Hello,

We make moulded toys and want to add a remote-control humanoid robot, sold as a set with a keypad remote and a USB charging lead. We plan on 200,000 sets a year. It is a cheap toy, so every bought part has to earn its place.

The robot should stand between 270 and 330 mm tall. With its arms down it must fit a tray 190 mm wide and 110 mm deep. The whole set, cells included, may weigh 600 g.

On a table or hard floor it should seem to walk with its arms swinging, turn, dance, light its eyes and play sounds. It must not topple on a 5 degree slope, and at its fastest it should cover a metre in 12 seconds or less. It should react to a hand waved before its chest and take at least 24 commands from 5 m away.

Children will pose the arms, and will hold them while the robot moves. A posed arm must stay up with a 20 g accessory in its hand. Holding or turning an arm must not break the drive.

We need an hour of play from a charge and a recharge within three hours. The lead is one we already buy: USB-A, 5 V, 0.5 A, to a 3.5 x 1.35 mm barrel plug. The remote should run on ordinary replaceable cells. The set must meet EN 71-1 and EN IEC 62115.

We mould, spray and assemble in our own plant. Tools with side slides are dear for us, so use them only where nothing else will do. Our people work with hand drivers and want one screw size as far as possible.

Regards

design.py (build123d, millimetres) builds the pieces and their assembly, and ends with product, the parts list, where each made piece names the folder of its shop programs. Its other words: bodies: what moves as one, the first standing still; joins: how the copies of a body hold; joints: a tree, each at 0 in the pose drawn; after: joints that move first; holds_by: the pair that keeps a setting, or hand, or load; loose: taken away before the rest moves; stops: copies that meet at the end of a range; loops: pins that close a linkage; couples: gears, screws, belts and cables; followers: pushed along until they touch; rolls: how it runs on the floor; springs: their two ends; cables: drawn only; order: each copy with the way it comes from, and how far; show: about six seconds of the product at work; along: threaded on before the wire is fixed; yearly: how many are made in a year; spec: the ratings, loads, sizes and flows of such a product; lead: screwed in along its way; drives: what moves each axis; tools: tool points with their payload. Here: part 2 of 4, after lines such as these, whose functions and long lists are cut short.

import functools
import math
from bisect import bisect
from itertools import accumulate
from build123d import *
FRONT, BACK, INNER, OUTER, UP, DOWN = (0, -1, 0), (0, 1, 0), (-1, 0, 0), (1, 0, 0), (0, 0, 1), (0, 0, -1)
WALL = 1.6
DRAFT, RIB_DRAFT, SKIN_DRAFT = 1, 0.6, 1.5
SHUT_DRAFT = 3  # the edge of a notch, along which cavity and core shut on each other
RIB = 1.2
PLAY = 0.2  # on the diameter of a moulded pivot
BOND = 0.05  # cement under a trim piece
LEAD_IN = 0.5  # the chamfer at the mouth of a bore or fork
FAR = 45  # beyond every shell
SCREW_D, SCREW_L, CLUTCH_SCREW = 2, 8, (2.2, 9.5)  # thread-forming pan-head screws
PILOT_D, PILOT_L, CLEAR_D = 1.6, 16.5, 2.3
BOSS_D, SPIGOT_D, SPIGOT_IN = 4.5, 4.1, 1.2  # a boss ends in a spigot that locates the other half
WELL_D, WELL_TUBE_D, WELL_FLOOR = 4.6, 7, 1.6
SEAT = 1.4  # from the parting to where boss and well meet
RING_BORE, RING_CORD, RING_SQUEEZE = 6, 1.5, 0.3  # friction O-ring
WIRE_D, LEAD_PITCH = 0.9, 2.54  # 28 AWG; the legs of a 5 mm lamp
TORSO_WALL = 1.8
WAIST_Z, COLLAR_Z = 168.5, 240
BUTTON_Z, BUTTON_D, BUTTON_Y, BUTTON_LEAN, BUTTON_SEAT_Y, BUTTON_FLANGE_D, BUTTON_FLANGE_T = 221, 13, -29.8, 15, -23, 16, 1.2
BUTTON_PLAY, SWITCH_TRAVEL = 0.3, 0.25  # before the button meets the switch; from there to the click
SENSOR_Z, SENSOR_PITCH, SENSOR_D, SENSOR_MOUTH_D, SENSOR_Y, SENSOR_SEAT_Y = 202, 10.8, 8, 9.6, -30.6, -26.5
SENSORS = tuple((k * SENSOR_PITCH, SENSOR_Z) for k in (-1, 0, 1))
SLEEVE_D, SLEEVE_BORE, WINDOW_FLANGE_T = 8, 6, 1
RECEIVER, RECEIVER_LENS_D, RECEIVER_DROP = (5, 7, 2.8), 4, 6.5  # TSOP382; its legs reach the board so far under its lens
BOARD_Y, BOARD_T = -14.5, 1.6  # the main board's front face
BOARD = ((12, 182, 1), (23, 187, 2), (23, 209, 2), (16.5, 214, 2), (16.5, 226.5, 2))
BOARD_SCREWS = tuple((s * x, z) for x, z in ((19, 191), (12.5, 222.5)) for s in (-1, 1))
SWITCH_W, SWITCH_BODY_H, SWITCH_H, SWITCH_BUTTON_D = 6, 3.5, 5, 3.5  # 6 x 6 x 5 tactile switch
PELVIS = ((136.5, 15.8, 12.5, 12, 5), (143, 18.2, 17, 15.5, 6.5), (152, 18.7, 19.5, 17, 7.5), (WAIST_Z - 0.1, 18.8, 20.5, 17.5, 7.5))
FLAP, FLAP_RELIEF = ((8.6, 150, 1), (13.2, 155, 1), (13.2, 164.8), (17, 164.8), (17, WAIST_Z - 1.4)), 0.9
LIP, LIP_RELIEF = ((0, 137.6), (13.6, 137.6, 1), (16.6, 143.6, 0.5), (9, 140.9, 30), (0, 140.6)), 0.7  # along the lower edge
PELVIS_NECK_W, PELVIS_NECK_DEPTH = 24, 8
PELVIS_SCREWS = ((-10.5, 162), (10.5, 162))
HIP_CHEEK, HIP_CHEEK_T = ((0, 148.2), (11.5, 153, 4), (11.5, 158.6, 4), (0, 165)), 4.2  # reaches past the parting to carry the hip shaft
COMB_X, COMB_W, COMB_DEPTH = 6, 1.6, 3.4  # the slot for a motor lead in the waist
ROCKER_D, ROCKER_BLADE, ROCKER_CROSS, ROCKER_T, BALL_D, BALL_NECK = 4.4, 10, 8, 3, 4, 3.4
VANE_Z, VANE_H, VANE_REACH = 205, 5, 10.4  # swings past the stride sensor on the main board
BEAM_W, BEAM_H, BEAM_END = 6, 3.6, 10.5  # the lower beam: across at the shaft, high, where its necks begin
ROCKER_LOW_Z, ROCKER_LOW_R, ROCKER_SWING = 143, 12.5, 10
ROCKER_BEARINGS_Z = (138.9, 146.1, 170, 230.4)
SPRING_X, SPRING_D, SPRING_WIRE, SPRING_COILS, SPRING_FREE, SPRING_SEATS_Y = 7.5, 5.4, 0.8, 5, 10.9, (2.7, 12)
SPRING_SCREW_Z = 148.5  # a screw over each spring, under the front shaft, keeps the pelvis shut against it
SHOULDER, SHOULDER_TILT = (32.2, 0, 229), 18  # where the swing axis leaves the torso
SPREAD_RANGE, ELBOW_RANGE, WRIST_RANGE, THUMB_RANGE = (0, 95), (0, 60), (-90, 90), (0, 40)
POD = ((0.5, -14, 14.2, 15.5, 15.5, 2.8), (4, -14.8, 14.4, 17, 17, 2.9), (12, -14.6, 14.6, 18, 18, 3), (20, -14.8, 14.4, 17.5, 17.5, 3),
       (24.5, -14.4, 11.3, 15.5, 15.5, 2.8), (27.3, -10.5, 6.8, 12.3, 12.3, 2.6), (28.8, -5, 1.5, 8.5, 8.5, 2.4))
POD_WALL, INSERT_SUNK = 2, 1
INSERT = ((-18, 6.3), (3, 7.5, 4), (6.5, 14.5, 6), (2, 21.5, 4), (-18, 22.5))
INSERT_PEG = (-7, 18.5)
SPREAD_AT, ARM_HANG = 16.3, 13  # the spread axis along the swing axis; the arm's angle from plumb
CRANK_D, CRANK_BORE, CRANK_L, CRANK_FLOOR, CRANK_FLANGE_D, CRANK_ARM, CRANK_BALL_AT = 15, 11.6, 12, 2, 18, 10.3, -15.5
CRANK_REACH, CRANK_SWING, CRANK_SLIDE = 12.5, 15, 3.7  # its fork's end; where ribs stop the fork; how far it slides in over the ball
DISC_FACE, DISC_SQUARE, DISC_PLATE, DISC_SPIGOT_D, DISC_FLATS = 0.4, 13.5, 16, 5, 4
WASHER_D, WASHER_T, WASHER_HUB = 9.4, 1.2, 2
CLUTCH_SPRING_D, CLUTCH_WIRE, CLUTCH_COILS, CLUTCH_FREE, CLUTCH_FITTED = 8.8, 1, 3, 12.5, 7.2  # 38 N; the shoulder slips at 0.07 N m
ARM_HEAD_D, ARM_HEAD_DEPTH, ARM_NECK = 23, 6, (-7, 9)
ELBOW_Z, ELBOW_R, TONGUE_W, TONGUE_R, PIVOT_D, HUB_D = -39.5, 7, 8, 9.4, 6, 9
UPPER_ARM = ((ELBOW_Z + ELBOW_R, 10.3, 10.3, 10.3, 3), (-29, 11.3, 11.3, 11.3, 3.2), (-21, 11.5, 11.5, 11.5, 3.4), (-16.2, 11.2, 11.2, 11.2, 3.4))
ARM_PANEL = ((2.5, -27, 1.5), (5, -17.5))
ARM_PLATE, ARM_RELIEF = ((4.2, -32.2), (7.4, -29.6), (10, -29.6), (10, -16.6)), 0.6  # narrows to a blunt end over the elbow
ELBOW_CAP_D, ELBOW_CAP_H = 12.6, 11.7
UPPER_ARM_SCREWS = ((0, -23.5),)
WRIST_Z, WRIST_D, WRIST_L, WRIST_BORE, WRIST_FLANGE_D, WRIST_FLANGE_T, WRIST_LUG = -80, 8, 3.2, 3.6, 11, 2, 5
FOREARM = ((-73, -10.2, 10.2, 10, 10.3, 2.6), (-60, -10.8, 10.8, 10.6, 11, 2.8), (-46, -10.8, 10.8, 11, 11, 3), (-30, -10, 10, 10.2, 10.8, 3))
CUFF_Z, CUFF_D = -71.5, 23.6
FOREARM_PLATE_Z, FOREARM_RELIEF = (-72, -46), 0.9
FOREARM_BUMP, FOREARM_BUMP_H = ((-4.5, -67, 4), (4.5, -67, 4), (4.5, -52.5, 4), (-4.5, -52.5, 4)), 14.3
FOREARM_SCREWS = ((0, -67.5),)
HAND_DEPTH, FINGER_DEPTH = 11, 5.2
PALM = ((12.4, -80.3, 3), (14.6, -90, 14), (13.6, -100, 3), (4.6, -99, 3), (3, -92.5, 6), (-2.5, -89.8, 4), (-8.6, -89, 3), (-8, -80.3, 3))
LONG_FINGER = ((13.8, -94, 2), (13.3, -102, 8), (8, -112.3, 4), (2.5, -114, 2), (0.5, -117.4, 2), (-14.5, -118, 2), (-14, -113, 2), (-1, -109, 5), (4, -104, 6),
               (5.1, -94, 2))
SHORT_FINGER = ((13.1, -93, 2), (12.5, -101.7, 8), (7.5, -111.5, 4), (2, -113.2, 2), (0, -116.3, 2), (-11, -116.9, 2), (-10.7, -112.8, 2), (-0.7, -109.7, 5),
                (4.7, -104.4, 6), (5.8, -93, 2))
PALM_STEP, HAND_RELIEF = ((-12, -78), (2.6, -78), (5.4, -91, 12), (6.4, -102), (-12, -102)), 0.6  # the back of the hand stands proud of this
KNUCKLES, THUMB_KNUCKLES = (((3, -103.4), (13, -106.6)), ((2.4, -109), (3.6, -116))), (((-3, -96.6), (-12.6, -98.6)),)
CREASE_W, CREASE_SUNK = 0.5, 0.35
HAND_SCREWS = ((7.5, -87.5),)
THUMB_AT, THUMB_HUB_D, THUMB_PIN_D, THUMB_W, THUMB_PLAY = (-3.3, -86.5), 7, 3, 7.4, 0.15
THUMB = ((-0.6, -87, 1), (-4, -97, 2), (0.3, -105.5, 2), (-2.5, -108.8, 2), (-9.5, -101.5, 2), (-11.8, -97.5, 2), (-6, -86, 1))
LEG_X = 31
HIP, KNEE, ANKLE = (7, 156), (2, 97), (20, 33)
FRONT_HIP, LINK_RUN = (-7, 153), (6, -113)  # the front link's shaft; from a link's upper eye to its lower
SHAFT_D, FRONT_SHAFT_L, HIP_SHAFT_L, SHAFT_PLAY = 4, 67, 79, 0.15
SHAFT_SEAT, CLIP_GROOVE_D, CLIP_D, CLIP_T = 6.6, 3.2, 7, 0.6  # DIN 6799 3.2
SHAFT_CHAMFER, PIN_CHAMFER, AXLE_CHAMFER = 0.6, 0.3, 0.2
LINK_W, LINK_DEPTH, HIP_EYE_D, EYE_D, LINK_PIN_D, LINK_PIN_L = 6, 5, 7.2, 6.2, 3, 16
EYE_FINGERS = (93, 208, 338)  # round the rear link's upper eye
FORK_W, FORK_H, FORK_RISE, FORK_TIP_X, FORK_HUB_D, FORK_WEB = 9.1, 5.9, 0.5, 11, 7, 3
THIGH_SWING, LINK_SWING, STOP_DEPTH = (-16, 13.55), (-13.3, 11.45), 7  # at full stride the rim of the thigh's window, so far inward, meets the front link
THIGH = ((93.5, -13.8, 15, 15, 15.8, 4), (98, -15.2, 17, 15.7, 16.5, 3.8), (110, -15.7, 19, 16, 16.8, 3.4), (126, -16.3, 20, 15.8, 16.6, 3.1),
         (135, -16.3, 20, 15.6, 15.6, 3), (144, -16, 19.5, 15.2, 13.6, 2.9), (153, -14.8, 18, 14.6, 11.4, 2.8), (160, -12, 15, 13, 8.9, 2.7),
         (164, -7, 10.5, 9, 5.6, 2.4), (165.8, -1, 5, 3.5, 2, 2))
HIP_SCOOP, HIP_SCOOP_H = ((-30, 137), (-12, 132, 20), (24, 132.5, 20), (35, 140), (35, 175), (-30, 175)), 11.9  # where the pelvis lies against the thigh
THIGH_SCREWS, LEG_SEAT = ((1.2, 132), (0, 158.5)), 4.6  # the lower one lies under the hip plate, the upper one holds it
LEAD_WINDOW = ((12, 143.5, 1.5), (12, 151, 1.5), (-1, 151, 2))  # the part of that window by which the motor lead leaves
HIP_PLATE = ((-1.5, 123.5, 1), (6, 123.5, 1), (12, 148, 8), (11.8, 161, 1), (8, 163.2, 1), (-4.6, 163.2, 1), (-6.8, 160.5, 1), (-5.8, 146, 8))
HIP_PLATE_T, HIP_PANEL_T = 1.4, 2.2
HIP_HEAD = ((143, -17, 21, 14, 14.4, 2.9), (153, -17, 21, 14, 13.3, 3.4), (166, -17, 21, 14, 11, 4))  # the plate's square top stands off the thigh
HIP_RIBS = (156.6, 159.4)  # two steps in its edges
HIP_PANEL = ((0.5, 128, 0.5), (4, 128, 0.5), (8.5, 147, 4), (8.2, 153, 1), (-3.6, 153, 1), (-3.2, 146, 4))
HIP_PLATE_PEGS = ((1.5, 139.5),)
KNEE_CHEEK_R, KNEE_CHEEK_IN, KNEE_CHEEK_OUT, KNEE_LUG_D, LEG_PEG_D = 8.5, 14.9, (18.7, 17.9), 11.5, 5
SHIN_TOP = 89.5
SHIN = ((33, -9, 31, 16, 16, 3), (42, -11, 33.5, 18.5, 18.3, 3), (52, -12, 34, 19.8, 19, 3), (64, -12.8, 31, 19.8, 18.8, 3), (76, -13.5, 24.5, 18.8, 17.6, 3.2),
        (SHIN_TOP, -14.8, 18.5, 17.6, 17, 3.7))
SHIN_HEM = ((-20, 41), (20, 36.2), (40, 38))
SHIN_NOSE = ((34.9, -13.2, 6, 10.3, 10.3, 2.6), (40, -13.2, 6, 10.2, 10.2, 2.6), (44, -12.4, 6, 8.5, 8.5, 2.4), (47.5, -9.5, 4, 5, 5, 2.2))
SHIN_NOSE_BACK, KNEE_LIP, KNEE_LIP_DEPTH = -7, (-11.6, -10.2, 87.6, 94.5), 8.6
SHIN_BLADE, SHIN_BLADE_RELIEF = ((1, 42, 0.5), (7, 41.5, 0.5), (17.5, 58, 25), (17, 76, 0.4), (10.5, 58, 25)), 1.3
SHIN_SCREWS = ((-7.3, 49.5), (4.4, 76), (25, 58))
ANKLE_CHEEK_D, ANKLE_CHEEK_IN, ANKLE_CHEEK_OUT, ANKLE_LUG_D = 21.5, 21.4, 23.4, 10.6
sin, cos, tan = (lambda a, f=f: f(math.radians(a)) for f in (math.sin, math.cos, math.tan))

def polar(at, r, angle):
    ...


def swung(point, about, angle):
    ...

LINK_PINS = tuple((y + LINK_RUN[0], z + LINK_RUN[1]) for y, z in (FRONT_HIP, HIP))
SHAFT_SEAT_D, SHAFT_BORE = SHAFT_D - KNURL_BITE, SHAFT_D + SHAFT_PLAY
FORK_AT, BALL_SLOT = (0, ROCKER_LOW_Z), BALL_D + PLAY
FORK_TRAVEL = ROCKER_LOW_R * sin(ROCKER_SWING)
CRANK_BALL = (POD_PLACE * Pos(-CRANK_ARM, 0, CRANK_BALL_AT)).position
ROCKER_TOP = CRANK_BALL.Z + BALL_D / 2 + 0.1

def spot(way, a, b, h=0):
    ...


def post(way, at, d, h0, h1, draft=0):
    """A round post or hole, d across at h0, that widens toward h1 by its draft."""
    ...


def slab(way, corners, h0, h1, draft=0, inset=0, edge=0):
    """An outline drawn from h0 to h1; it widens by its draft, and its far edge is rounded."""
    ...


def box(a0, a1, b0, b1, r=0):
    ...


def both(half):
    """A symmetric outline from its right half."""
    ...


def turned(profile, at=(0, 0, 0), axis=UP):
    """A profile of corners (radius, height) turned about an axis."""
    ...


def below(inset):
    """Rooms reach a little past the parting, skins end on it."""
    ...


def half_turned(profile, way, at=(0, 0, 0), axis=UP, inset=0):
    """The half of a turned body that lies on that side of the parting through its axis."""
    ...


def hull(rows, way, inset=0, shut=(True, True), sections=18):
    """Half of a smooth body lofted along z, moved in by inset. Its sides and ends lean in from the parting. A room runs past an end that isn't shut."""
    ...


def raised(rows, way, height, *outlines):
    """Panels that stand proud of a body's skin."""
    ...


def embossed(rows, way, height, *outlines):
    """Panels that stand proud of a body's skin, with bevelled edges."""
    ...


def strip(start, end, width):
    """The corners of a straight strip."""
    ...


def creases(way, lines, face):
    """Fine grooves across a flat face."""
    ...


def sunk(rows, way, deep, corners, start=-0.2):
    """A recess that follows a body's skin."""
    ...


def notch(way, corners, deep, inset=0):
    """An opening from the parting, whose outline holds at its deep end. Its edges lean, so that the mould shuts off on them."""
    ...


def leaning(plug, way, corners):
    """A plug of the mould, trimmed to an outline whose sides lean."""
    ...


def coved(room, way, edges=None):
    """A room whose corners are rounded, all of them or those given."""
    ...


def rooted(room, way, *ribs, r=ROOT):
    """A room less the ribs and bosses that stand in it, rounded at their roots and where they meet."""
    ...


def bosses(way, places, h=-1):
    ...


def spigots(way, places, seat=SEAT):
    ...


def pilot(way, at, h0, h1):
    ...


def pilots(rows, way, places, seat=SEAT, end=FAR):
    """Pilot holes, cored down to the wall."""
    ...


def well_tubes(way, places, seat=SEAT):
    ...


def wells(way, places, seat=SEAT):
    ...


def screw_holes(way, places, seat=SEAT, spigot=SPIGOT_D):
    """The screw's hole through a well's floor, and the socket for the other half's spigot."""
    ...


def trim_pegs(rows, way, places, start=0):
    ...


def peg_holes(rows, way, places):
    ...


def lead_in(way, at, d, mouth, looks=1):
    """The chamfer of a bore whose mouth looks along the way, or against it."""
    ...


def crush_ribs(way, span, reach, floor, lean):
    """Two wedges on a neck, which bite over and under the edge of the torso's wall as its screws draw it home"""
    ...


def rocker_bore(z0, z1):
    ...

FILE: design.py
def button_face(inset=0):
    return Plane((0, 0, BUTTON_SEAT_Y - BUTTON_Y - inset), z_dir=(0, sin(BUTTON_LEAN), cos(BUTTON_LEAN)))


def make_button():
    """Stands on its flange; its face leans with the chest, and a key keeps it upright."""
    r, stem = BUTTON_D / 2, BOARD_Y - SWITCH_H - BUTTON_PLAY - BUTTON_SEAT_Y
    with BuildPart() as button:
        add(post(UP, (0, 0), BUTTON_D, 0, 12, -DRAFT).split(button_face(), Keep.BOTTOM))
        fillet(button.faces().sort_by(Axis.Z)[-1].edges(), 0.8)
        add(post(UP, (0, 0), BUTTON_FLANGE_D, -BUTTON_FLANGE_T, 0))
        add(slab(UP, box(-0.8, 0.8, -r - 1.2, 1 - r), 0, 2.4))
        add(post(UP, (0, 0), BUTTON_D - 2.6, -BUTTON_FLANGE_T, 12, -DRAFT).split(button_face(1.5), Keep.BOTTOM), mode=Mode.SUBTRACT)
        add(post(UP, (0, 0), 2.6, -stem, BUTTON_SEAT_Y - BUTTON_Y - 1, DRAFT))
    return button.part


def make_sensor_window():
    """A domed cap that goes in from behind."""
    r, high = SENSOR_D / 2 - 0.05, SENSOR_SEAT_Y - SENSOR_Y
    with BuildPart() as window:
        add(turned([(r + 1, -WINDOW_FLANGE_T), (r + 1, 0), (r, 0), (r - 0.1, high - 0.2, 0.6), (0, high), (0, high - 1.2), (r - 1.2, high - 1.3),
                    (r - 1.1, -WINDOW_FLANGE_T)]))
    return window.part


SLEEVE_L = BOARD_Y - SENSOR_SEAT_Y - WINDOW_FLANGE_T


def make_emitter_sleeve():
    """Keeps an emitter's light from the receiver"""
    with BuildPart() as sleeve:
        with BuildSketch():
            Circle(SLEEVE_D / 2)
            Circle(SLEEVE_BORE / 2, mode=Mode.SUBTRACT)
        extrude(amount=SLEEVE_L)
    return sleeve.part


def make_main_board():
    """Lies with its back up; its origin is behind the middle sensor."""
    with BuildPart() as board:
        add(slab(UP, [(x, z - SENSOR_Z, r) for x, z, r in both(BOARD)], 0, BOARD_T))
        with Locations([(x, z - SENSOR_Z, BOARD_T) for x, z in BOARD_SCREWS]):
            Hole(1.1)
        with Locations([(x + s * LEAD_PITCH / 2, 0, BOARD_T) for x, _ in SENSORS[::2] for s in (-1, 1)] + [(k * LEAD_PITCH, -RECEIVER_DROP, BOARD_T) for k in (-1, 0, 1)]):
            Hole(0.45)
    return board.part


# ---------------------------------------------------------------- pelvis and rocker
WAIST_TOP = WAIST_Z + TORSO_WALL + 0.3
PELVIS_SIDE = PELVIS[2][1]
CHEEK_X = PELVIS_SIDE - HIP_CHEEK_T
SPRING_SCREWS, SPRING_SCREW_SEAT = tuple((s * SPRING_X, SPRING_SCREW_Z) for s in (-1, 1)), SPRING_SEATS_Y[1] + SPIGOT_IN  # their wells end behind the springs


@functools.cache
def pelvis_form(way, inset=0):
    neck = slab(way, box(-PELVIS_NECK_W / 2, PELVIS_NECK_W / 2, 163, WAIST_TOP + 1 + 3 * inset), below(inset), PELVIS_NECK_DEPTH - inset, -SHUT_DRAFT, inset)
    return hull(PELVIS, way, inset).fuse(neck)


def pelvis_windows(way):
    """The links' forks swing free in these. The back half is also notched for the front's cheeks, and for the motor leads under them."""
    forks = [notch(way, box(s * 13, s * 22, ROCKER_LOW_Z - 5.2, HIP_CHEEK[0][1]), FORK_TRAVEL + FORK_W / 2 + 1.1, 0.15) for s in (-1, 1)]
    if way == FRONT:
        return forks
    leads = [notch(way, box(s * 13.5, s * 21.5, ROCKER_LOW_Z + 3.5, ROCKER_LOW_Z + 11), 10.3, 0.2) for s in (-1, 1)]
    return forks + leads + [leaning(slab(side, HIP_CHEEK, CHEEK_X - 0.3, 24, inset=-0.15), way, box(-23, 23, 140, 170)) for side in (INNER, OUTER)]


def shaft_seats(way):
    """The bores of both shafts in one cheek."""
    r = SHAFT_SEAT_D / 2
    seat = [(0, 0), (r, 0), (r, PELVIS_SIDE - LEAD_IN), (r + 2 * LEAD_IN, PELVIS_SIDE + LEAD_IN), (r + 2 * LEAD_IN, FAR), (0, FAR)]
    return [turned(seat, spot(way, *at), way).rotate(Axis(spot(way, *at), way), 90) for at in (FRONT_HIP, HIP)]


def pelvis_shell(way, *inside):
    """The rocker has a bearing on each side of its lower beam, and one in the waist."""
    low, middle, high = ROCKER_BEARINGS_Z[:3]
    spans = ((136, low + 1.5), (middle - WALL / 2, middle + WALL / 2), (high - RIB / 2, high + RIB / 2))
    bearings = [slab(way, box(-3.8, 3.8, *span), -1, FAR, RIB_DRAFT) for span in spans]
    with BuildPart() as shell:
        add(pelvis_form(way))
        add(slab(way, box(-PELVIS_NECK_W / 2 - 2, PELVIS_NECK_W / 2 + 2, WAIST_TOP, WAIST_TOP + 1.5), 0, PELVIS_NECK_DEPTH + 2, -RIB_DRAFT))
        add([rib for span in ((-11, -7), (7, 11)) for rib in crush_ribs(way, span, PELVIS_NECK_DEPTH + 0.1, WAIST_Z, 1)])
        add(embossed(PELVIS, way, FLAP_RELIEF, both(FLAP)))
        if way == FRONT:
            add(raised(PELVIS, way, LIP_RELIEF, both(LIP)))
        add(pelvis_form(way, WALL).cut(*bearings, *inside), mode=Mode.SUBTRACT)
        add([*pelvis_windows(way), rocker_bore(low - 0.8, high + 2)], mode=Mode.SUBTRACT)
    return shell.part


@functools.cache
def make_pelvis_front():
    """Its two thick cheeks hold both shafts, so that the legs hang on it and their leads are laid in its comb before the back goes on."""
    low, high, waist = HIP_CHEEK[0][1], HIP_CHEEK[-1][1], ROCKER_BEARINGS_Z[2]
    pads = [slab(FRONT, box(s * CHEEK_X, s * 22, low - 0.5, WAIST_Z), -0.4, FAR, RIB_DRAFT) for s in (-1, 1)]
    slots = [slab(FRONT, box(s * COMB_X - COMB_W / 2, s * COMB_X + COMB_W / 2, waist - 2, waist + 2), -2, COMB_DEPTH, -DRAFT) for s in (-1, 1)]
    comb = slab(FRONT, box(-PELVIS_NECK_W / 2, PELVIS_NECK_W / 2, waist - RIB / 2, waist + RIB / 2), -1, FAR, RIB_DRAFT).cut(*slots)
    with BuildPart() as shell:
        add(pelvis_shell(FRONT, *bosses(FRONT, PELVIS_SCREWS + SPRING_SCREWS), *pads, *comb.solids()))
        add(spigots(FRONT, PELVIS_SCREWS) + spigots(FRONT, SPRING_SCREWS, SPRING_SCREW_SEAT))
        for side in (INNER, OUTER):
            add(slab(BACK, box(side[0] * CHEEK_X, side[0] * (PELVIS_SIDE - 0.05), low - 1, high + 1), 0, 15, -RIB_DRAFT) & slab(side, HIP_CHEEK, 0, FAR))
            add(shaft_seats(side), mode=Mode.SUBTRACT)
        add(pilots(PELVIS, FRONT, PELVIS_SCREWS) + pilots(PELVIS, FRONT, SPRING_SCREWS, SPRING_SCREW_SEAT), mode=Mode.SUBTRACT)
    return shell.part


SPRING_PEG_D = SPRING_D - 2 * SPRING_WIRE - 0.2


@functools.cache
def make_pelvis_back():
    """Shuts the rocker's bearings and seats the two centring springs. A web ties the wells over the springs to the bearing between them."""
    seats = [post(BACK, (s * SPRING_X, ROCKER_LOW_Z), d, h, FAR, DRAFT) for s in (-1, 1)
             for d, h in ((SPRING_D + 0.4, SPRING_SEATS_Y[1]), (SPRING_PEG_D - 0.2, SPRING_SEATS_Y[1] - 2))]
    web = slab(BACK, box(-SPRING_X, SPRING_X, ROCKER_BEARINGS_Z[1] - RIB / 2, ROCKER_BEARINGS_Z[1] + RIB / 2), SPRING_SEATS_Y[1], FAR, RIB_DRAFT)
    with BuildPart() as shell:
        add(pelvis_shell(BACK, *well_tubes(BACK, PELVIS_SCREWS), *well_tubes(BACK, SPRING_SCREWS, SPRING_SCREW_SEAT), *seats, web))
        for places, seat in ((PELVIS_SCREWS, SEAT), (SPRING_SCREWS, SPRING_SCREW_SEAT)):
            add(wells(BACK, places, seat) + screw_holes(BACK, places, seat), mode=Mode.SUBTRACT)
    return shell.part


def make_rocker():
    """An upright shaft with a ball-ended beam at each end: the lower one lies in the legs' forks, the upper one in the cranks'.

    Between its journals it is a cross, so that a slipping shoulder twists it by no more than 2 degrees.
    """
    low, middle, waist, high = ROCKER_BEARINGS_Z
    seat, top = SPRING_SEATS_Y[0], CRANK_BALL.Z
    beam = both(((ROCKER_D / 2, BEAM_W / 2), (BEAM_END, BALL_NECK / 2), (BEAM_END, -BALL_NECK / 2), (ROCKER_D / 2, -BEAM_W / 2)))
    with BuildPart() as rocker:
        add([post(UP, (0, 0), ROCKER_D, low - 0.8, ROCKER_TOP), slab(UP, beam, ROCKER_LOW_Z - BEAM_H / 2, ROCKER_LOW_Z + BEAM_H / 2)])
        for way in (FRONT, BACK):
            for blade, z0, z1 in ((ROCKER_CROSS, middle + 1.5, waist - 1.3), (ROCKER_BLADE, waist + 1.3, high - 1.2)):
                add([slab(way, box(-blade / 2, blade / 2, z0, z1, 1), 0, ROCKER_T / 2, -DRAFT),
                     slab(way, box(-ROCKER_T / 2, ROCKER_T / 2, z0, z1), 0, ROCKER_CROSS / 2, -DRAFT)])
            add(slab(way, box(-7, 7, top - 2, top + 1.9, 1), 0, BALL_NECK / 2 + 0.1, -DRAFT))
        add(slab(FRONT, box(-ROCKER_T / 2, ROCKER_T / 2, VANE_Z - VANE_H / 2, VANE_Z + VANE_H / 2), 0, VANE_REACH, -DRAFT))
        for way in (INNER, OUTER):
            add([post(way, (0, ROCKER_LOW_Z), BALL_NECK - 0.1, 0, ROCKER_LOW_R), post(way, (0, top), BALL_NECK, 6, CRANK_BALL.X, -3)])
        for reach, z in ((ROCKER_LOW_R, ROCKER_LOW_Z), (CRANK_BALL.X, top)):
            with Locations(Location((reach, 0, z), (0, 90, 0)), Location((-reach, 0, z), (0, 90, 0))):
                Sphere(BALL_D / 2)
        add([post(BACK, (s * SPRING_X, ROCKER_LOW_Z), d, 0, h, -2) for s in (-1, 1) for d, h in ((SPRING_D, seat), (SPRING_PEG_D, seat + 2))])  # spring seats
    return rocker.part


SPRING_L = SPRING_SEATS_Y[1] - SPRING_SEATS_Y[0]


def coil(d, wire, length):
    """A coil spring at its fitted length."""
    with BuildPart() as spring:
        with BuildSketch():
            Circle(d / 2)
            Circle(d / 2 - wire, mode=Mode.SUBTRACT)
        extrude(amount=length)
    return spring.part


def make_centring_spring():
    """Presses on the rocker's lower beam. The pair outweighs the legs' urge to splay, and closes them when the toy is lifted; on the floor the motors do"""
    return coil(SPRING_D, SPRING_WIRE, SPRING_L)


# ---------------------------------------------------------------- arms
SPREAD = (0, SPREAD_AT)
ELBOW = (0, ELBOW_Z)
POD_TURN = 90 - SHOULDER_TILT + ARM_HANG  # from the pod's frame to the arm's
RING_GAP = RING_CORD - RING_SQUEEZE
WRIST_FLANGE = (WRIST_Z + WRIST_L, WRIST_Z + WRIST_L + WRIST_FLANGE_T)
THUMB_CHEEK = THUMB_W + 2 * THUMB_PLAY
DISC_TOP, WASHER_Z = POD[0][0] + POD_WALL + 1.6, DISC_FACE - CRANK_FLOOR - CLUTCH_FITTED


def fork_relief():
    return slab(UP, box(-CRANK_REACH - 0.8, -CRANK_BORE / 2 - 1.6, -BALL_SLOT / 2, BALL_SLOT / 2), -CRANK_L - WALL - 1, 0.5 - CRANK_L - WALL)


def make_crank():
    """Runs in the torso's wall and saddle. Its fork takes the rocker's ball; its end face is the clutch."""
    r, bore, flange, back = CRANK_D / 2, CRANK_BORE / 2, CRANK_FLANGE_D / 2, -CRANK_L - WALL
    slot, tip = BALL_SLOT / 2, CRANK_BALL_AT - 1.6
    with BuildPart() as crank:
        add(turned([((DISC_SPIGOT_D + PLAY) / 2, DISC_FACE), (r - 0.3, DISC_FACE), (r, DISC_FACE - 0.3), (r + 0.12, -CRANK_L), (flange - 0.3, -CRANK_L),
                    (flange, -CRANK_L - 0.3), (flange, back), (bore + 0.15, back), (bore, DISC_FACE - CRANK_FLOOR), ((DISC_SPIGOT_D + PLAY) / 2, DISC_FACE - CRANK_FLOOR)]))
        add(slab(UP, box(-CRANK_REACH, -bore - 1, -slot - WALL, slot + WALL), back, -CRANK_L))
        add([slab(UP, box(-CRANK_REACH, -bore - 1.2, s * slot, s * (slot + WALL)), back, tip, -RIB_DRAFT) for s in (-1, 1)])
        add([fork_relief(), slab(UP, box(-CRANK_REACH - 1, -bore, -slot, slot), tip + LEAD_IN, tip - 0.1, 45)], mode=Mode.SUBTRACT)
    return crank.part


def disc_core():
    return post(UP, (0, 0), 2.8, DISC_TOP + 0.5, WASHER_Z - WASHER_T + CLUTCH_SCREW[1] + 0.3, -RIB_DRAFT)


def beside_flats(z0, z1, play=0):
    """All that lies outside the two flats of the disc's spigot."""
    return [slab(UP, box(s * (DISC_FLATS + play) / 2, s * 5, -5, 5), z0, z1) for s in (-1, 1)]


def make_friction_disc():
    """Keyed in the pod's wall by its square. The spring on its spigot draws it against the crank; two flats on the spigot's end key the washer."""
    square, plate, wall = DISC_SQUARE / 2, DISC_PLATE / 2, POD[0][0] + POD_WALL + 0.2
    with BuildPart() as disc:
        add(slab(UP, box(-square, square, -square, square, 0.6), DISC_FACE, wall))
        add(slab(UP, box(-plate, plate, -plate, plate, 2), wall, DISC_TOP))
        add(post(UP, (0, 0), DISC_SPIGOT_D, DISC_FACE, WASHER_Z, -RIB_DRAFT))
        add(beside_flats(WASHER_Z - 1, WASHER_Z + WASHER_HUB + 0.3), mode=Mode.SUBTRACT)
        add([disc_core(), post(UP, (0, 0), 0.82 * CLUTCH_SCREW[0], WASHER_Z - 0.1, DISC_FACE + 1, -RIB_DRAFT)], mode=Mode.SUBTRACT)
    return disc.part


def make_clutch_washer():
    """A cap that centres the clutch spring. Its socket takes the spigot's flats, so that the spring's drag never reaches the screw"""
    socket = post(UP, (0, 0), DISC_SPIGOT_D - 0.05, 0, WASHER_HUB + 1).cut(*beside_flats(-1, WASHER_HUB + 2, 0.05))
    with BuildPart() as cap:
        add([post(UP, (0, 0), WASHER_D, -WASHER_T, 0), post(UP, (0, 0), CLUTCH_SPRING_D - 2 * CLUTCH_WIRE - PLAY, 0, WASHER_HUB, -DRAFT)])
        add([socket, post(UP, (0, 0), CLUTCH_SCREW[0] + 0.2, -WASHER_T, 1), lead_in(UP, (0, 0), DISC_FLATS + 0.2, WASHER_HUB)], mode=Mode.SUBTRACT)
    return cap.part


def make_clutch_spring():
    """Lies between the crank's floor and the washer on the disc's spigot"""
    return coil(CLUTCH_SPRING_D, CLUTCH_WIRE, CLUTCH_FITTED)


def pod_notches(way):
    """The slot in which the arm spreads, whose ends stop the arm's neck; and the square for the friction disc."""
    square = DISC_SQUARE / 2 + 0.15
    shut, wide = ([swung((x, SPREAD_AT - along), SPREAD, POD_TURN + spread) for along in (20, 5)] for x, spread in zip(ARM_NECK, SPREAD_RANGE))
    return [notch(way, (shut[0], (20, SPREAD_AT + 20), *wide, shut[1]), ARM_HEAD_DEPTH + 0.3, 0.1), notch(way, box(-square, square, -1, 3.2), square - 0.05, 0.1)]


def pod_shell(way, *inside):
    with BuildPart() as shell:
        add(hull(POD, way))
        add(hull(POD, way, POD_WALL).cut(*inside), mode=Mode.SUBTRACT)
        add([pod_notches(way)[0].cut(*inside), pod_notches(way)[1]], mode=Mode.SUBTRACT)
    return shell.part


POD_DOWEL, POD_DOWEL_D, POD_SEAT = (-10, 6.9), 2, ARM_HEAD_DEPTH + SPIGOT_IN


def dowel_boss(way):
    """A boss tied to the pod's top by a web."""
    a, b = POD_DOWEL
    return [post(way, POD_DOWEL, 3.8, -1, FAR, RIB_DRAFT), slab(way, box(a - 5, a, b - 1.3, b + 1.3), -1, FAR, RIB_DRAFT)]


def pivot_core():
    """Cores the pivot from outside, under the insert."""
    return post(FRONT, SPREAD, 3, 3, FAR, RIB_DRAFT)


@functools.cache
def make_left_pod_front():
    """Its post is the pivot on which the arm spreads."""
    face = ARM_HEAD_DEPTH + RING_GAP
    with BuildPart() as shell:
        add(pod_shell(FRONT, hub(FRONT, SPREAD, face), *dowel_boss(FRONT)))
        add([sunk(POD, FRONT, INSERT_SUNK, INSERT), *peg_holes(POD, FRONT, [INSERT_PEG])], mode=Mode.SUBTRACT)
        add([post(FRONT, SPREAD, PIVOT_D, face + 0.5, -ARM_HEAD_DEPTH - SPIGOT_IN, -RIB_DRAFT), post(FRONT, POD_DOWEL, POD_DOWEL_D, 0.5, -2.5)])
        add([pilot(FRONT, SPREAD, -POD_SEAT - 0.1, 4), pivot_core()], mode=Mode.SUBTRACT)
    return shell.part


def hub(way, at, face):
    """A post whose face presses the friction ring all round."""
    return post(way, at, HUB_D, face, FAR, RIB_DRAFT)


@functools.cache
def make_left_pod_back():
    """The pivot's screw lies open in its well"""
    with BuildPart() as shell:
        add(pod_shell(BACK, post(BACK, SPREAD, PIVOT_D + 2.6, ARM_HEAD_DEPTH, FAR, RIB_DRAFT), *dowel_boss(BACK)))
        add([*wells(BACK, [SPREAD], POD_SEAT), *screw_holes(BACK, [SPREAD], POD_SEAT, PIVOT_D - 0.2), post(BACK, POD_DOWEL, POD_DOWEL_D + 0.1, -1, 3)],
            mode=Mode.SUBTRACT)
    return shell.part


@functools.cache
def make_left_pod_insert():
    """Lies in the recess of the pod's front."""
    with BuildPart() as insert:
        add(hull(POD, FRONT, -0.1) & slab(FRONT, INSERT, -1, FAR, inset=0.1))
        add(hull(POD, FRONT, INSERT_SUNK - BOND), mode=Mode.SUBTRACT)
        add(trim_pegs(POD, FRONT, [INSERT_PEG], INSERT_SUNK))
    return insert.part


@functools.cache
def upper_arm_form(way, inset=0):
    """Round head, block and elbow tongue; the room inside them has round corners."""
    w, r = TONGUE_W / 2 - inset, TONGUE_R - inset
    head = post(way, (0, 0), ARM_HEAD_D - 2 * inset, below(inset), ARM_HEAD_DEPTH - inset, -DRAFT)
    neck = slab(way, box(*ARM_NECK, -21, -3), below(inset), ARM_HEAD_DEPTH - inset, -DRAFT, inset)
    tongue = slab(OUTER, ((-r, ELBOW_Z + 11), (-r, ELBOW_Z - r, r - 0.1), (r, ELBOW_Z - r, r - 0.1), (r, ELBOW_Z + 11)), -6, 6)
    tongue &= slab(way, box(-w, w, -60, -20), below(inset), 12, -RIB_DRAFT)
    block, *rest = (coved(solid, way) if inset == WALL else solid for solid in (hull(UPPER_ARM, way, inset, sections=8), head, neck, tongue.solid()))
    return block.fuse(*rest)


def elbow_bore():
    return post(OUTER, ELBOW, PIVOT_D + PLAY, -6, 6)


def spread_bore(way):
    return post(way, (0, 0), PIVOT_D + PLAY, 0, 8, RIB_DRAFT)


def upper_arm_shell(way, *inside):
    with BuildPart() as shell:
        add(upper_arm_form(way))
        if way == FRONT:
            add(raised(UPPER_ARM, way, ARM_RELIEF, both(ARM_PLATE)))
        add(rooted(upper_arm_form(way, WALL), way, post(way, (0, 0), PIVOT_D + 2.8, -1, FAR, RIB_DRAFT), *inside), mode=Mode.SUBTRACT)
        add([spread_bore(way), elbow_bore()], mode=Mode.SUBTRACT)
    return shell.part


@functools.cache
def make_left_upper_arm_front():
    with BuildPart() as shell:
        add(upper_arm_shell(FRONT, *bosses(FRONT, UPPER_ARM_SCREWS)))
        add(slab(FRONT, both(ARM_PANEL), 9, FAR).cut(hull(UPPER_ARM, FRONT, 0.15, sections=8)), mode=Mode.SUBTRACT)
        add(spigots(FRONT, UPPER_ARM_SCREWS))
        add(pilots(UPPER_ARM, FRONT, UPPER_ARM_SCREWS), mode=Mode.SUBTRACT)
    return shell.part


@functools.cache
def make_left_upper_arm_back():
    with BuildPart() as shell:
        add(upper_arm_shell(BACK, *well_tubes(BACK, UPPER_ARM_SCREWS)))
        add(wells(BACK, UPPER_ARM_SCREWS) + screw_holes(BACK, UPPER_ARM_SCREWS), mode=Mode.SUBTRACT)
    return shell.part


@functools.cache
def forearm_form(way, inset=0):
    """The top is flat behind the elbow and slopes in front of it: these two faces are the elbow's stops."""
    corner = (-ELBOW_R * tan(ELBOW_RANGE[1] / 2), ELBOW_Z + ELBOW_R)
    top = ((*corner, ELBOW_R - 0.6), polar(corner, 25, 180 + ELBOW_RANGE[1]), (-30, -20), (30, -20), (30, corner[1]))
    r, low, high = CUFF_D / 2 - inset, WRIST_Z + inset, CUFF_Z - inset
    side = [(r, low + 2), (r, high - 0.4), (7.5, high), (7.5, high + 4), (2, high + 4)] if inset else [(r, low + 2.4, 2), (r, high - 1, 1), (r - 1, high), (2, high + 0.2)]
    cuff = [(2, low), (r - 1.6, low + 0.2), *side]
    cuff = half_turned([(0, cuff[0][1]), *cuff, (0, cuff[-1][1])], way, inset=inset)
    arm = hull(FOREARM, way, inset, (False, True), 10)
    if not inset:
        arm = arm.fuse(*(hull(FOREARM, way, -FOREARM_RELIEF, sections=10) & slab(way, box(-20, -7.5, *FOREARM_PLATE_Z), -1, FAR, -RIB_DRAFT)).solids())
    bump = [slab(way, FOREARM_BUMP, 7, FOREARM_BUMP_H - inset, -8, inset, 2.6 - inset)] * (way == OUTER)
    return arm.cut(slab(way, top, -1, FAR, RIB_DRAFT, 0.05 - inset)).fuse(cuff, *bump)


def forearm_notches(way):
    wrist = leaning(post(UP, (0, 0), WRIST_D + PLAY, WRIST_Z - 1, WRIST_FLANGE[0] + 0.1), way, box(-10, 10, WRIST_Z - 0.8, 0))
    return [notch(way, box(-14, 14, ELBOW_Z - 6.2, -28), TONGUE_W / 2 + 0.25, 0.1), wrist]


def forearm_shell(way, *inside):
    """The wrist's flange lies between the collar and a T-rib that presses the friction ring on it. The rib arches over the wrist's spigot and the pips of its gates."""
    collar = slab(way, box(-6.5, 6.5, WRIST_Z, WRIST_FLANGE[0]), -1, FAR, RIB_DRAFT, tan(RIB_DRAFT) * 6)
    face, boss = WRIST_FLANGE[1] + RING_GAP, FOREARM_SCREWS[0][1] - 1.5
    rib = slab(way, both(((2, face), (2, face + RIB), (RIB / 2, face + RIB), (RIB / 2, boss))), SEAT - SPIGOT_IN, FAR, RIB_DRAFT, tan(RIB_DRAFT) * 4)
    arch = post(UP, (0, 0), RING_BORE + 0.4, face - 0.2, face + RIB + 0.2)
    with BuildPart() as shell:
        add(forearm_form(way))
        add(forearm_form(way, WALL).cut(collar, rib.cut(arch), *inside), mode=Mode.SUBTRACT)
        add(forearm_notches(way), mode=Mode.SUBTRACT)
    return shell.part


ELBOW_SEAT = TONGUE_W / 2 + SPIGOT_IN


@functools.cache
def make_left_forearm_outer():
    """Its post is the elbow's pivot, under a round cap."""
    face = TONGUE_W / 2 + RING_GAP
    with BuildPart() as shell:
        add(forearm_shell(OUTER, hub(OUTER, ELBOW, face), *bosses(OUTER, FOREARM_SCREWS)))
        add([post(OUTER, ELBOW, PIVOT_D, face + 0.5, -ELBOW_SEAT, -RIB_DRAFT), *spigots(OUTER, FOREARM_SCREWS)])
        add(turned([(0, ELBOW_CAP_H - 2), (ELBOW_CAP_D / 2, ELBOW_CAP_H - 2), (ELBOW_CAP_D / 2 - 0.3, ELBOW_CAP_H, 0.7), (0, ELBOW_CAP_H)], spot(OUTER, *ELBOW), OUTER))
        add([pilot(OUTER, ELBOW, -ELBOW_SEAT - 0.1, ELBOW_CAP_H - 2.2), *pilots(FOREARM, OUTER, FOREARM_SCREWS)], mode=Mode.SUBTRACT)
    return shell.part


@functools.cache
def make_left_forearm_inner():
    """Two ribs in the cuff stop the wrist."""
    stops = [slab(INNER, box(s * (WRIST_FLANGE_D / 2 + 0.5), s * 12, WRIST_Z, WRIST_FLANGE[1]), WRIST_LUG / 2, FAR, RIB_DRAFT) for s in (-1, 1)]
    with BuildPart() as shell:
        add(forearm_shell(INNER, post(INNER, ELBOW, PIVOT_D + 2.6, TONGUE_W / 2 + 0.25, FAR, RIB_DRAFT), *well_tubes(INNER, FOREARM_SCREWS), *stops))
        add(post(INNER, ELBOW, PIVOT_D + 2.4, TONGUE_W / 2, TONGUE_W / 2 + 0.5))
        add([*wells(INNER, FOREARM_SCREWS), *screw_holes(INNER, FOREARM_SCREWS), *wells(INNER, [ELBOW], ELBOW_SEAT),
             *screw_holes(INNER, [ELBOW], ELBOW_SEAT, PIVOT_D - 0.2)], mode=Mode.SUBTRACT)
    return shell.part

FINGER_ROOM = ((11.2, -95, 1), (10.7, -101.3, 6), (6.5, -109.7, 2), (0.7, -112.2), (-1.2, -114.7, 0.6), (-7.5, -115.1, 0.6), (-7.5, -113.4, 0.6), (0, -111, 3),
               (6.3, -105.2, 7), (7.2, -95, 1))


@functools.cache
def hand_form(way, inset=0):
    """Half of the palm with two of the four fingers, which lie close together"""
    palm = slab(way, PALM, below(inset), HAND_DEPTH - (inset or -HAND_RELIEF), -DRAFT, inset, max(2.4 - inset, 0))
    if inset:
        return palm.fuse(slab(way, FINGER_ROOM, below(inset), HAND_DEPTH - 0.8 - inset, -RIB_DRAFT, (inset - WALL) / 2))
    return palm.fuse(slab(way, LONG_FINGER, 0, FINGER_DEPTH, -DRAFT, edge=0.5), slab(way, SHORT_FINGER, 0, HAND_DEPTH - 0.8, -DRAFT, edge=1.4))


def thumb_gap():
    """The opening in which the thumb swings; its two edges are the thumb's stops."""
    shut, opened = THUMB[:2], [swung(c, THUMB_AT, -THUMB_RANGE[1]) for c in THUMB[-2:]]
    return notch(FRONT, [c[:2] for c in (*shut, (-16, -98), *opened)], THUMB_W + 0.5, 0.16)


def thumb_socket():
    return post(FRONT, THUMB_AT, THUMB_HUB_D + 0.5, -1, THUMB_CHEEK)


def wrist_core(way):
    return leaning(post(UP, (0, 0), WRIST_BORE + RIB, WRIST_Z - 1.2, WRIST_Z + 8), way, box(-10, 10, WRIST_Z - 10, WRIST_Z + 7.5))


def hand_shell(way, *inside):
    """The wrist has a flange with a stop lug, and a spigot for its friction ring."""
    (low, top), r, bore, flange, spigot = WRIST_FLANGE, WRIST_D / 2, WRIST_BORE / 2, WRIST_FLANGE_D / 2, RING_BORE / 2
    wrist = half_turned([(bore, WRIST_Z - 1.5), (r, WRIST_Z - 1.5), (r, low), (flange, low + 0.05), (flange, top - 0.05), (spigot, top), (spigot, top + 1),
                         (bore, top + 1)], way)
    with BuildPart() as shell:
        add([hand_form(way), wrist, slab(way, box(r, flange + 2.4, low + 0.1, top - 0.1), 0, WRIST_LUG / 2)])
        add([slab(way, PALM_STEP, HAND_DEPTH, HAND_DEPTH + 1, 50), *creases(way, KNUCKLES, HAND_DEPTH - 0.8)], mode=Mode.SUBTRACT)
        add(hand_form(way, WALL).cut(*inside), mode=Mode.SUBTRACT)
    return shell.part


@functools.cache
def make_left_hand_front():
    cheek = post(FRONT, THUMB_AT, THUMB_PIN_D + 2 * RING_CORD, THUMB_CHEEK, FAR)
    with BuildPart() as shell:
        add(hand_shell(FRONT, *bosses(FRONT, HAND_SCREWS), cheek))
        add(spigots(FRONT, HAND_SCREWS))
        add(thumb_gap().cut(cheek), mode=Mode.SUBTRACT)
        add([thumb_socket(), post(FRONT, THUMB_AT, THUMB_PIN_D + 0.05, 0, HAND_DEPTH - 1.5), pilot(FRONT, HAND_SCREWS[0], -SEAT - 0.1, HAND_DEPTH - 2)],
            mode=Mode.SUBTRACT)
    return shell.part


@functools.cache
def make_left_hand_back():
    """Its pin is the thumb's pivot."""
    with BuildPart() as shell:
        add(hand_shell(BACK, *well_tubes(BACK, HAND_SCREWS), post(BACK, THUMB_AT, THUMB_PIN_D + 1.2, -1, FAR, RIB_DRAFT)))
        add([post(BACK, THUMB_AT, THUMB_PIN_D + 1.2, 0, -THUMB_PLAY), post(BACK, THUMB_AT, THUMB_PIN_D + 0.1, 0.5, 1.9 - HAND_DEPTH, -RIB_DRAFT)])
        add(wells(BACK, HAND_SCREWS) + screw_holes(BACK, HAND_SCREWS), mode=Mode.SUBTRACT)
    return shell.part


@functools.cache
def make_left_thumb():
    with BuildPart() as thumb:
        add(slab(FRONT, THUMB, THUMB_PLAY, THUMB_W + THUMB_PLAY, -DRAFT, edge=0.7))
        add(post(FRONT, THUMB_AT, THUMB_HUB_D, THUMB_PLAY, THUMB_W + THUMB_PLAY, -DRAFT))
        add(slab(FRONT, ((-3.7, -91.5, 0.4), (-5.7, -97.2, 2), (-2.8, -104.5, 0.4), (-9.8, -97.8, 1.5), (-6.8, -91, 0.4)), -1, THUMB_W - 1.5, -RIB_DRAFT),
            mode=Mode.SUBTRACT)
        add([post(FRONT, THUMB_AT, THUMB_PIN_D + 0.1 + PLAY, -1, 10), *creases(FRONT, THUMB_KNUCKLES, THUMB_W + THUMB_PLAY)], mode=Mode.SUBTRACT)
        add(post(FRONT, THUMB_AT, THUMB_HUB_D + 0.4, THUMB_CHEEK - RING_GAP, 10), mode=Mode.SUBTRACT)  # seat of its friction ring
    return thumb.part


# ---------------------------------------------------------------- legs
def link_bar(top, low):
    """An I-section bar with an eye at each end."""
    lean, length, w = math.degrees(math.atan2(LINK_RUN[0], -LINK_RUN[1])), math.hypot(*LINK_RUN), LINK_W / 2
    along = lambda half, start: [swung(c, top, lean) for c in box(top[0] - half, top[0] + half, top[1] - length + start, top[1] - start)]
    with BuildPart() as bar:
        for way in (INNER, OUTER):
            add([slab(way, along(LINK_DEPTH / 2, 0), 0, w, -DRAFT), post(way, top, HIP_EYE_D, 0, w, -DRAFT), post(way, low, EYE_D, 0, w, -DRAFT)])
            add(slab(way, along(LINK_DEPTH / 2 - RIB, 15), 0.9, w + 1, DRAFT), mode=Mode.SUBTRACT)
        for at, d in ((top, SHAFT_BORE), (low, LINK_PIN_D + SHAFT_PLAY)):
            add([post(OUTER, at, d, -5, 5), *(lead_in(way, at, d, w) for way in (INNER, OUTER))], mode=Mode.SUBTRACT)
    return bar.part


def make_rear_link():
    """Runs from the hip shaft to the foot's rear pin"""
    with BuildPart() as link:
        add(link_bar(HIP, LINK_PINS[1]))
    return link.part


def fork_step():
    """Room for the rear link behind the fork."""
    return slab(INNER, box(FORK_AT[0] + 2.4, FORK_AT[0] + 8, FORK_AT[1] - 6, FORK_AT[1] + 6), -1, LINK_W / 2 + 0.6, -SHUT_DRAFT)


FORK_MIDDLE = (FORK_AT[0], FORK_AT[1] + FORK_RISE)


@functools.cache
def make_left_front_link():
    """Its fork reaches into the pelvis and takes the rocker's ball. A web ties it to the long upper eye, whose mouth lies open in the thigh's window."""
    (y, z), tip, slot = FORK_MIDDLE, LEG_X - FORK_TIP_X, BALL_SLOT / 2
    with BuildPart() as link:
        add(link_bar(FRONT_HIP, LINK_PINS[0]))
        add(slab(INNER, (*box(FRONT_HIP[0], y, z - FORK_H / 2 + 0.25, z + FORK_H / 2 - 0.25)[:3], FRONT_HIP), 0, LINK_W / 2, -DRAFT))
        add([post(INNER, FRONT_HIP, FORK_HUB_D, 0, HIP_SCOOP_H, -RIB_DRAFT), slab(INNER, strip(FRONT_HIP, FORK_MIDDLE, FORK_WEB), 0, HIP_SCOOP_H, -RIB_DRAFT)])
        add(slab(INNER, box(y - FORK_W / 2, y + FORK_W / 2, z - FORK_H / 2, z + FORK_H / 2, 0.9), 0, tip, -RIB_DRAFT))
        add(slab(INNER, box(y - slot, y + slot, z - 5, z + 5), LEG_X - ROCKER_LOW_R - BALL_D / 2 - 0.4, tip + 1), mode=Mode.SUBTRACT)
        add(slab(INNER, box(y - slot, y + slot, z - 5, z + 5), tip - LEAD_IN, tip + 0.1, 45), mode=Mode.SUBTRACT)
        add(slab(INNER, box(y - 1.9, y + 1.9, z - 1.2, z + 1.2), tip, 4.8, -RIB_DRAFT), mode=Mode.SUBTRACT)
        add([post(OUTER, FRONT_HIP, SHAFT_BORE, 0, 5), post(INNER, FRONT_HIP, SHAFT_BORE, 0, HIP_SCOOP_H + 1, RIB_DRAFT)], mode=Mode.SUBTRACT)
        add([lead_in(INNER, FRONT_HIP, SHAFT_BORE + 0.2, HIP_SCOOP_H), fork_step()], mode=Mode.SUBTRACT)
    return link.part


CLIP_X = LEG_X + SHAFT_SEAT + 0.15
CLIP_GROOVE = (HIP_SHAFT_L / 2 - CLIP_X - CLIP_T - 0.05, HIP_SHAFT_L / 2 - CLIP_X + 0.05)  # from each end


def pin(d, length, chamfered=PIN_CHAMFER):
    with BuildPart() as part:
        Cylinder(d / 2, length, align=(Align.CENTER, Align.CENTER, Align.MIN))
        chamfer(part.edges().filter_by(GeomType.CIRCLE), chamfered)
    return part.part


def make_hip_shaft():
    """Each end has a groove for the clip that keeps a leg on."""
    with BuildPart() as shaft:
        add(pin(SHAFT_D, HIP_SHAFT_L, SHAFT_CHAMFER))
        for groove in (CLIP_GROOVE, [HIP_SHAFT_L - z for z in CLIP_GROOVE]):
            add(turned(box(CLIP_GROOVE_D / 2, SHAFT_D, *groove)), mode=Mode.SUBTRACT)
    return shaft.part


def make_front_shaft():
    return pin(SHAFT_D, FRONT_SHAFT_L, SHAFT_CHAMFER)


def knee_recess(way, inset=0):
    return post(way, KNEE, 2 * (KNEE_CHEEK_R + 1 + inset), KNEE_CHEEK_IN - 0.2 - inset, FAR, DRAFT)


PLATE_SCREW, PLATE_SEAT = THIGH_SCREWS[1], LEG_SEAT + WELL_FLOOR
EYE_FACE = LINK_W / 2 + 0.2


def shaft_recess(inset=0):
    """Room under the hip plate for its well, and a channel down which the shaft's clip is slid on."""
    half = CLIP_D / 2 + 0.4
    return [slab(OUTER, box(HIP[0] - half, HIP[0] + half, HIP[1] - half, HIP[1] + 15, half - 0.2), SHAFT_SEAT - inset, FAR, DRAFT, -inset),
            post(OUTER, PLATE_SCREW, WELL_TUBE_D + 0.3 + 2 * inset, PLATE_SEAT - inset, FAR, DRAFT)]


@functools.cache
def thigh_form(way, inset=0):
    hip = shaft_recess(inset) if way == OUTER else [slab(INNER, HIP_SCOOP, HIP_SCOOP_H - inset, 18, 35, -inset)]
    return hull(THIGH, way, inset, (False, True)).cut(knee_recess(way, inset), *hip)


def hip_eye(way):
    return post(way, HIP, SHAFT_BORE, LINK_W / 2, 20, RIB_DRAFT)


def thigh_notches(way):
    """The rear link swings into the back of the knee."""
    return [notch(way, box(10, 22, 90, 101.4), LINK_W / 2 + 0.4)]


def thigh_shell(way, *inside):
    ledge = slab(way, box(-18, KNEE_LIP[1] + 0.1, 91, KNEE_LIP[3] + 0.7), -1, FAR, RIB_DRAFT)  # carries the lip that closes the knee's gap
    with BuildPart() as shell:
        add(thigh_form(way))
        add(thigh_form(way, WALL).cut(post(way, HIP, HIP_EYE_D, EYE_FACE, FAR, RIB_DRAFT), ledge, *inside), mode=Mode.SUBTRACT)
        add([post(way, KNEE, KNEE_LUG_D, KNEE_CHEEK_IN - 0.2 - WALL, KNEE_CHEEK_IN - 0.2), slab(way, box(*KNEE_LIP), 0, KNEE_LIP_DEPTH, -RIB_DRAFT)])
        add(thigh_notches(way), mode=Mode.SUBTRACT)
        if way == INNER:
            add(post(way, HIP, HIP_EYE_D, HIP_SCOOP_H - 1, LEG_X - PELVIS_SIDE))  # bears on the pelvis
        mouth = lead_in(way, HIP, SHAFT_BORE + 0.2, LEG_X - PELVIS_SIDE) if way == INNER else lead_in(way, HIP, SHAFT_BORE, EYE_FACE, -1)
        add([hip_eye(way), mouth, post(way, KNEE, LEG_PEG_D + PLAY, 0, 20)], mode=Mode.SUBTRACT)
    return shell.part


def in_thigh(about, dy, dz, end, r):
    """A corner beside a point of the front link, as the thigh sees it at that end of the stride."""
    return swung(swung((about[0] + dy, about[1] + dz, r), FRONT_HIP, LINK_SWING[end]), HIP, -THIGH_SWING[end])


def thigh_window(wall=0):
    """The front link's eye and fork swing in it: its top stops the eye and its lowest corner the fork, close to the pelvis. With a wall, its rim."""
    hub, w, h = (size / 2 - STOP_DEPTH * tan(RIB_DRAFT) for size in (FORK_HUB_D, FORK_W, FORK_H))
    corners = (in_thigh(FRONT_HIP, hub + 0.4, hub, 1, hub), in_thigh(FRONT_HIP, -hub - 0.4, hub, 1, hub), in_thigh(FRONT_HIP, -hub - 2, 0, 0, 6),
               in_thigh(FORK_MIDDLE, -w - 0.6, -h, 0, 0.6), in_thigh(FORK_MIDDLE, w, -h, 0, 0.6), in_thigh(FORK_MIDDLE, w, h, 0, 2), *LEAD_WINDOW)
    if wall:
        return slab(INNER, corners, STOP_DEPTH, FAR, RIB_DRAFT, -wall)
    return slab(INNER, corners, STOP_DEPTH - 2, FAR, RIB_DRAFT, 2 * tan(RIB_DRAFT))


@functools.cache
def make_left_thigh_inner():
    """Three fingers hold the rear link's eye in line with the hip's bore until the shaft comes."""
    finger = lambda r, angle: [swung(c, HIP, angle) for c in box(HIP[0] + r, HIP[0] + HIP_EYE_D / 2 + 1.5, HIP[1] - RIB / 2, HIP[1] + RIB / 2)]
    fingers = [slab(INNER, finger(r, angle), h, FAR, RIB_DRAFT) for angle in EYE_FINGERS for r, h in ((HIP_EYE_D / 2 + 0.15, 0.5), (SHAFT_D / 2 + 1, EYE_FACE + 0.3))]
    with BuildPart() as shell:
        add(thigh_shell(INNER, *bosses(INNER, THIGH_SCREWS), thigh_window(WALL), *fingers))
        add(thigh_window(), mode=Mode.SUBTRACT)
        add(spigots(INNER, THIGH_SCREWS, LEG_SEAT))
        add(pilots(THIGH, INNER, THIGH_SCREWS, LEG_SEAT, HIP_SCOOP_H - WALL), mode=Mode.SUBTRACT)
    return shell.part


@functools.cache
def make_left_thigh_outer():
    """A rib keeps the front link's eye on its shaft."""
    keeper = slab(OUTER, box(FRONT_HIP[0] - RIB / 2, FRONT_HIP[0] + RIB / 2, FRONT_HIP[1] - 8, FRONT_HIP[1] + 12), EYE_FACE + 0.1, FAR, RIB_DRAFT)
    with BuildPart() as shell:
        add(thigh_shell(OUTER, *well_tubes(OUTER, THIGH_SCREWS, LEG_SEAT), keeper))
        add(wells(OUTER, THIGH_SCREWS[:1], LEG_SEAT) + screw_holes(OUTER, THIGH_SCREWS, LEG_SEAT) + peg_holes(THIGH, OUTER, HIP_PLATE_PEGS), mode=Mode.SUBTRACT)
    return shell.part


def hip_plate_room():
    """Cores the plate's square top."""
    return hull(HIP_HEAD, OUTER, HIP_PLATE_T, sections=6) & slab(OUTER, HIP_PLATE, 4, 14, -RIB_DRAFT, HIP_PLATE_T)


@functools.cache
def make_left_hip_plate():
    """The upper thigh screw holds it by its well. It covers the end of the hip shaft and the lower screw."""
    with BuildPart() as plate:
        add(hull(THIGH, OUTER, -HIP_PLATE_T).fuse(hull(HIP_HEAD, OUTER, sections=6)) & slab(OUTER, HIP_PLATE, 4, FAR, -RIB_DRAFT))
        add(hull(THIGH, OUTER, -HIP_PANEL_T) & slab(OUTER, HIP_PANEL, 4, FAR))
        add([hull(THIGH, OUTER, -BOND), hip_plate_room()], mode=Mode.SUBTRACT)
        add([slab(OUTER, box(y - 1.5, y + 1.5, z - CREASE_W, z + CREASE_W), 4, FAR, RIB_DRAFT) for y in (-7.6, 12.9) for z in HIP_RIBS], mode=Mode.SUBTRACT)
        add([*trim_pegs(THIGH, OUTER, HIP_PLATE_PEGS), post(OUTER, PLATE_SCREW, WELL_TUBE_D, PLATE_SEAT, FAR, RIB_DRAFT) & hull(HIP_HEAD, OUTER, 0.7, sections=6)])
        add([*wells(OUTER, [PLATE_SCREW], PLATE_SEAT), post(OUTER, PLATE_SCREW, CLEAR_D, 0, FAR)], mode=Mode.SUBTRACT)
    return plate.part


@functools.cache
def shin_form(way, inset=0):
    """Calf, nose and ankle cheek."""
    cheek = turned([(0, 10), (ANKLE_CHEEK_D / 2 - inset, 10), (ANKLE_CHEEK_D / 2 - 0.3 - inset, ANKLE_CHEEK_OUT - inset, 1.9 - inset), (0, ANKLE_CHEEK_OUT - inset)],
                   spot(way, *ANKLE), way)
    return hull(SHIN, way, inset, (False, True)).fuse(hull(SHIN_NOSE, way, inset, (False, True), 8), cheek)


def shin_notches(way):
    """All that lies under the hem, save the nose and the ankle cheek; and the way of the links through the top."""
    (y0, z0), middle, end = SHIN_HEM
    z = z0 + (middle[1] - z0) * (SHIN_NOSE_BACK - y0) / (middle[0] - y0)
    back, low = SHIN_NOSE_BACK + 0.5, SHIN_NOSE[0][0] - 1  # of the nose
    under = notch(way, ((y0, 15), (y0, low), (back, low), (back, z), middle, end, (end[0], 15)), ANKLE_CHEEK_IN, 0.25)
    return [under, notch(way, box(-12.6, 15.9, SHIN_TOP - 2.8, SHIN_TOP + 1), KNEE_LIP_DEPTH + 0.4),
            notch(way, box(KNEE[0] - KNEE_CHEEK_R - 0.15, KNEE[0] + KNEE_CHEEK_R + 0.15, SHIN_TOP - 2.8, SHIN_TOP + 1), KNEE_CHEEK_IN)]


def shin_front_hem(way):
    """Beside the nose the hem is cut from outside."""
    (y0, z0), middle, _ = SHIN_HEM
    return slab(way, ((y0, 25), (y0, z0), middle, (middle[0], 25)), 2, FAR,
                RIB_DRAFT).cut(hull(SHIN_NOSE, way, -0.2, (False, True), 8)) & slab(way, box(-30, SHIN_NOSE_BACK + 0.5, 20, 50), 0, FAR)


def knee_cheek(way, inset=0):
    """The cheek; with an inset, the room under it."""
    (y, z), r = KNEE, KNEE_CHEEK_R
    cheek = ((y - 6, z - 16, 4), (y + 6, z - 16, 4), (y + r, z - 6, 10), (y + r, z + r, r - 0.2), (y - r, z + r, r - 0.2), (y - r, z - 6, 10))
    if inset:
        return notch(way, box(y - r - 0.1, y + r + 0.1, SHIN_TOP - 1, z + r + 2), KNEE_CHEEK_IN)
    return slab(way, cheek, KNEE_CHEEK_IN, KNEE_CHEEK_OUT[way == OUTER], -4, edge=0.8)


def shin_shell(way, *inside):
    out = KNEE_CHEEK_OUT[way == OUTER]
    with BuildPart() as shell:
        add([shin_form(way), knee_cheek(way)])
        if way == OUTER:
            add(raised(SHIN, way, SHIN_BLADE_RELIEF, SHIN_BLADE))
        add(shin_form(way, WALL).cut(*inside), mode=Mode.SUBTRACT)
        add([*shin_notches(way), shin_front_hem(way)], mode=Mode.SUBTRACT)
        add([post(way, KNEE, LEG_PEG_D, KNEE_CHEEK_IN + 0.5, KNEE_CHEEK_IN - 2.4), post(way, ANKLE, LEG_PEG_D, ANKLE_CHEEK_OUT - 1, ANKLE_CHEEK_IN - 1.9)])
        add([post(way, KNEE, 11, out - 1.2, FAR, 20), post(way, ANKLE, 12, ANKLE_CHEEK_OUT - 0.5, FAR, 20)], mode=Mode.SUBTRACT)  # dished caps
    return shell.part


@functools.cache
def make_left_shin_inner():
    with BuildPart() as shell:
        add(shin_shell(INNER, *well_tubes(INNER, SHIN_SCREWS, LEG_SEAT)))
        add(wells(INNER, SHIN_SCREWS, LEG_SEAT) + screw_holes(INNER, SHIN_SCREWS, LEG_SEAT), mode=Mode.SUBTRACT)
    return shell.part


@functools.cache
def make_left_shin_outer():
    with BuildPart() as shell:
        add(shin_shell(OUTER, *bosses(OUTER, SHIN_SCREWS)))
        add(spigots(OUTER, SHIN_SCREWS, LEG_SEAT))
        add(pilots(SHIN, OUTER, SHIN_SCREWS, LEG_SEAT), mode=Mode.SUBTRACT)
    return shell.part
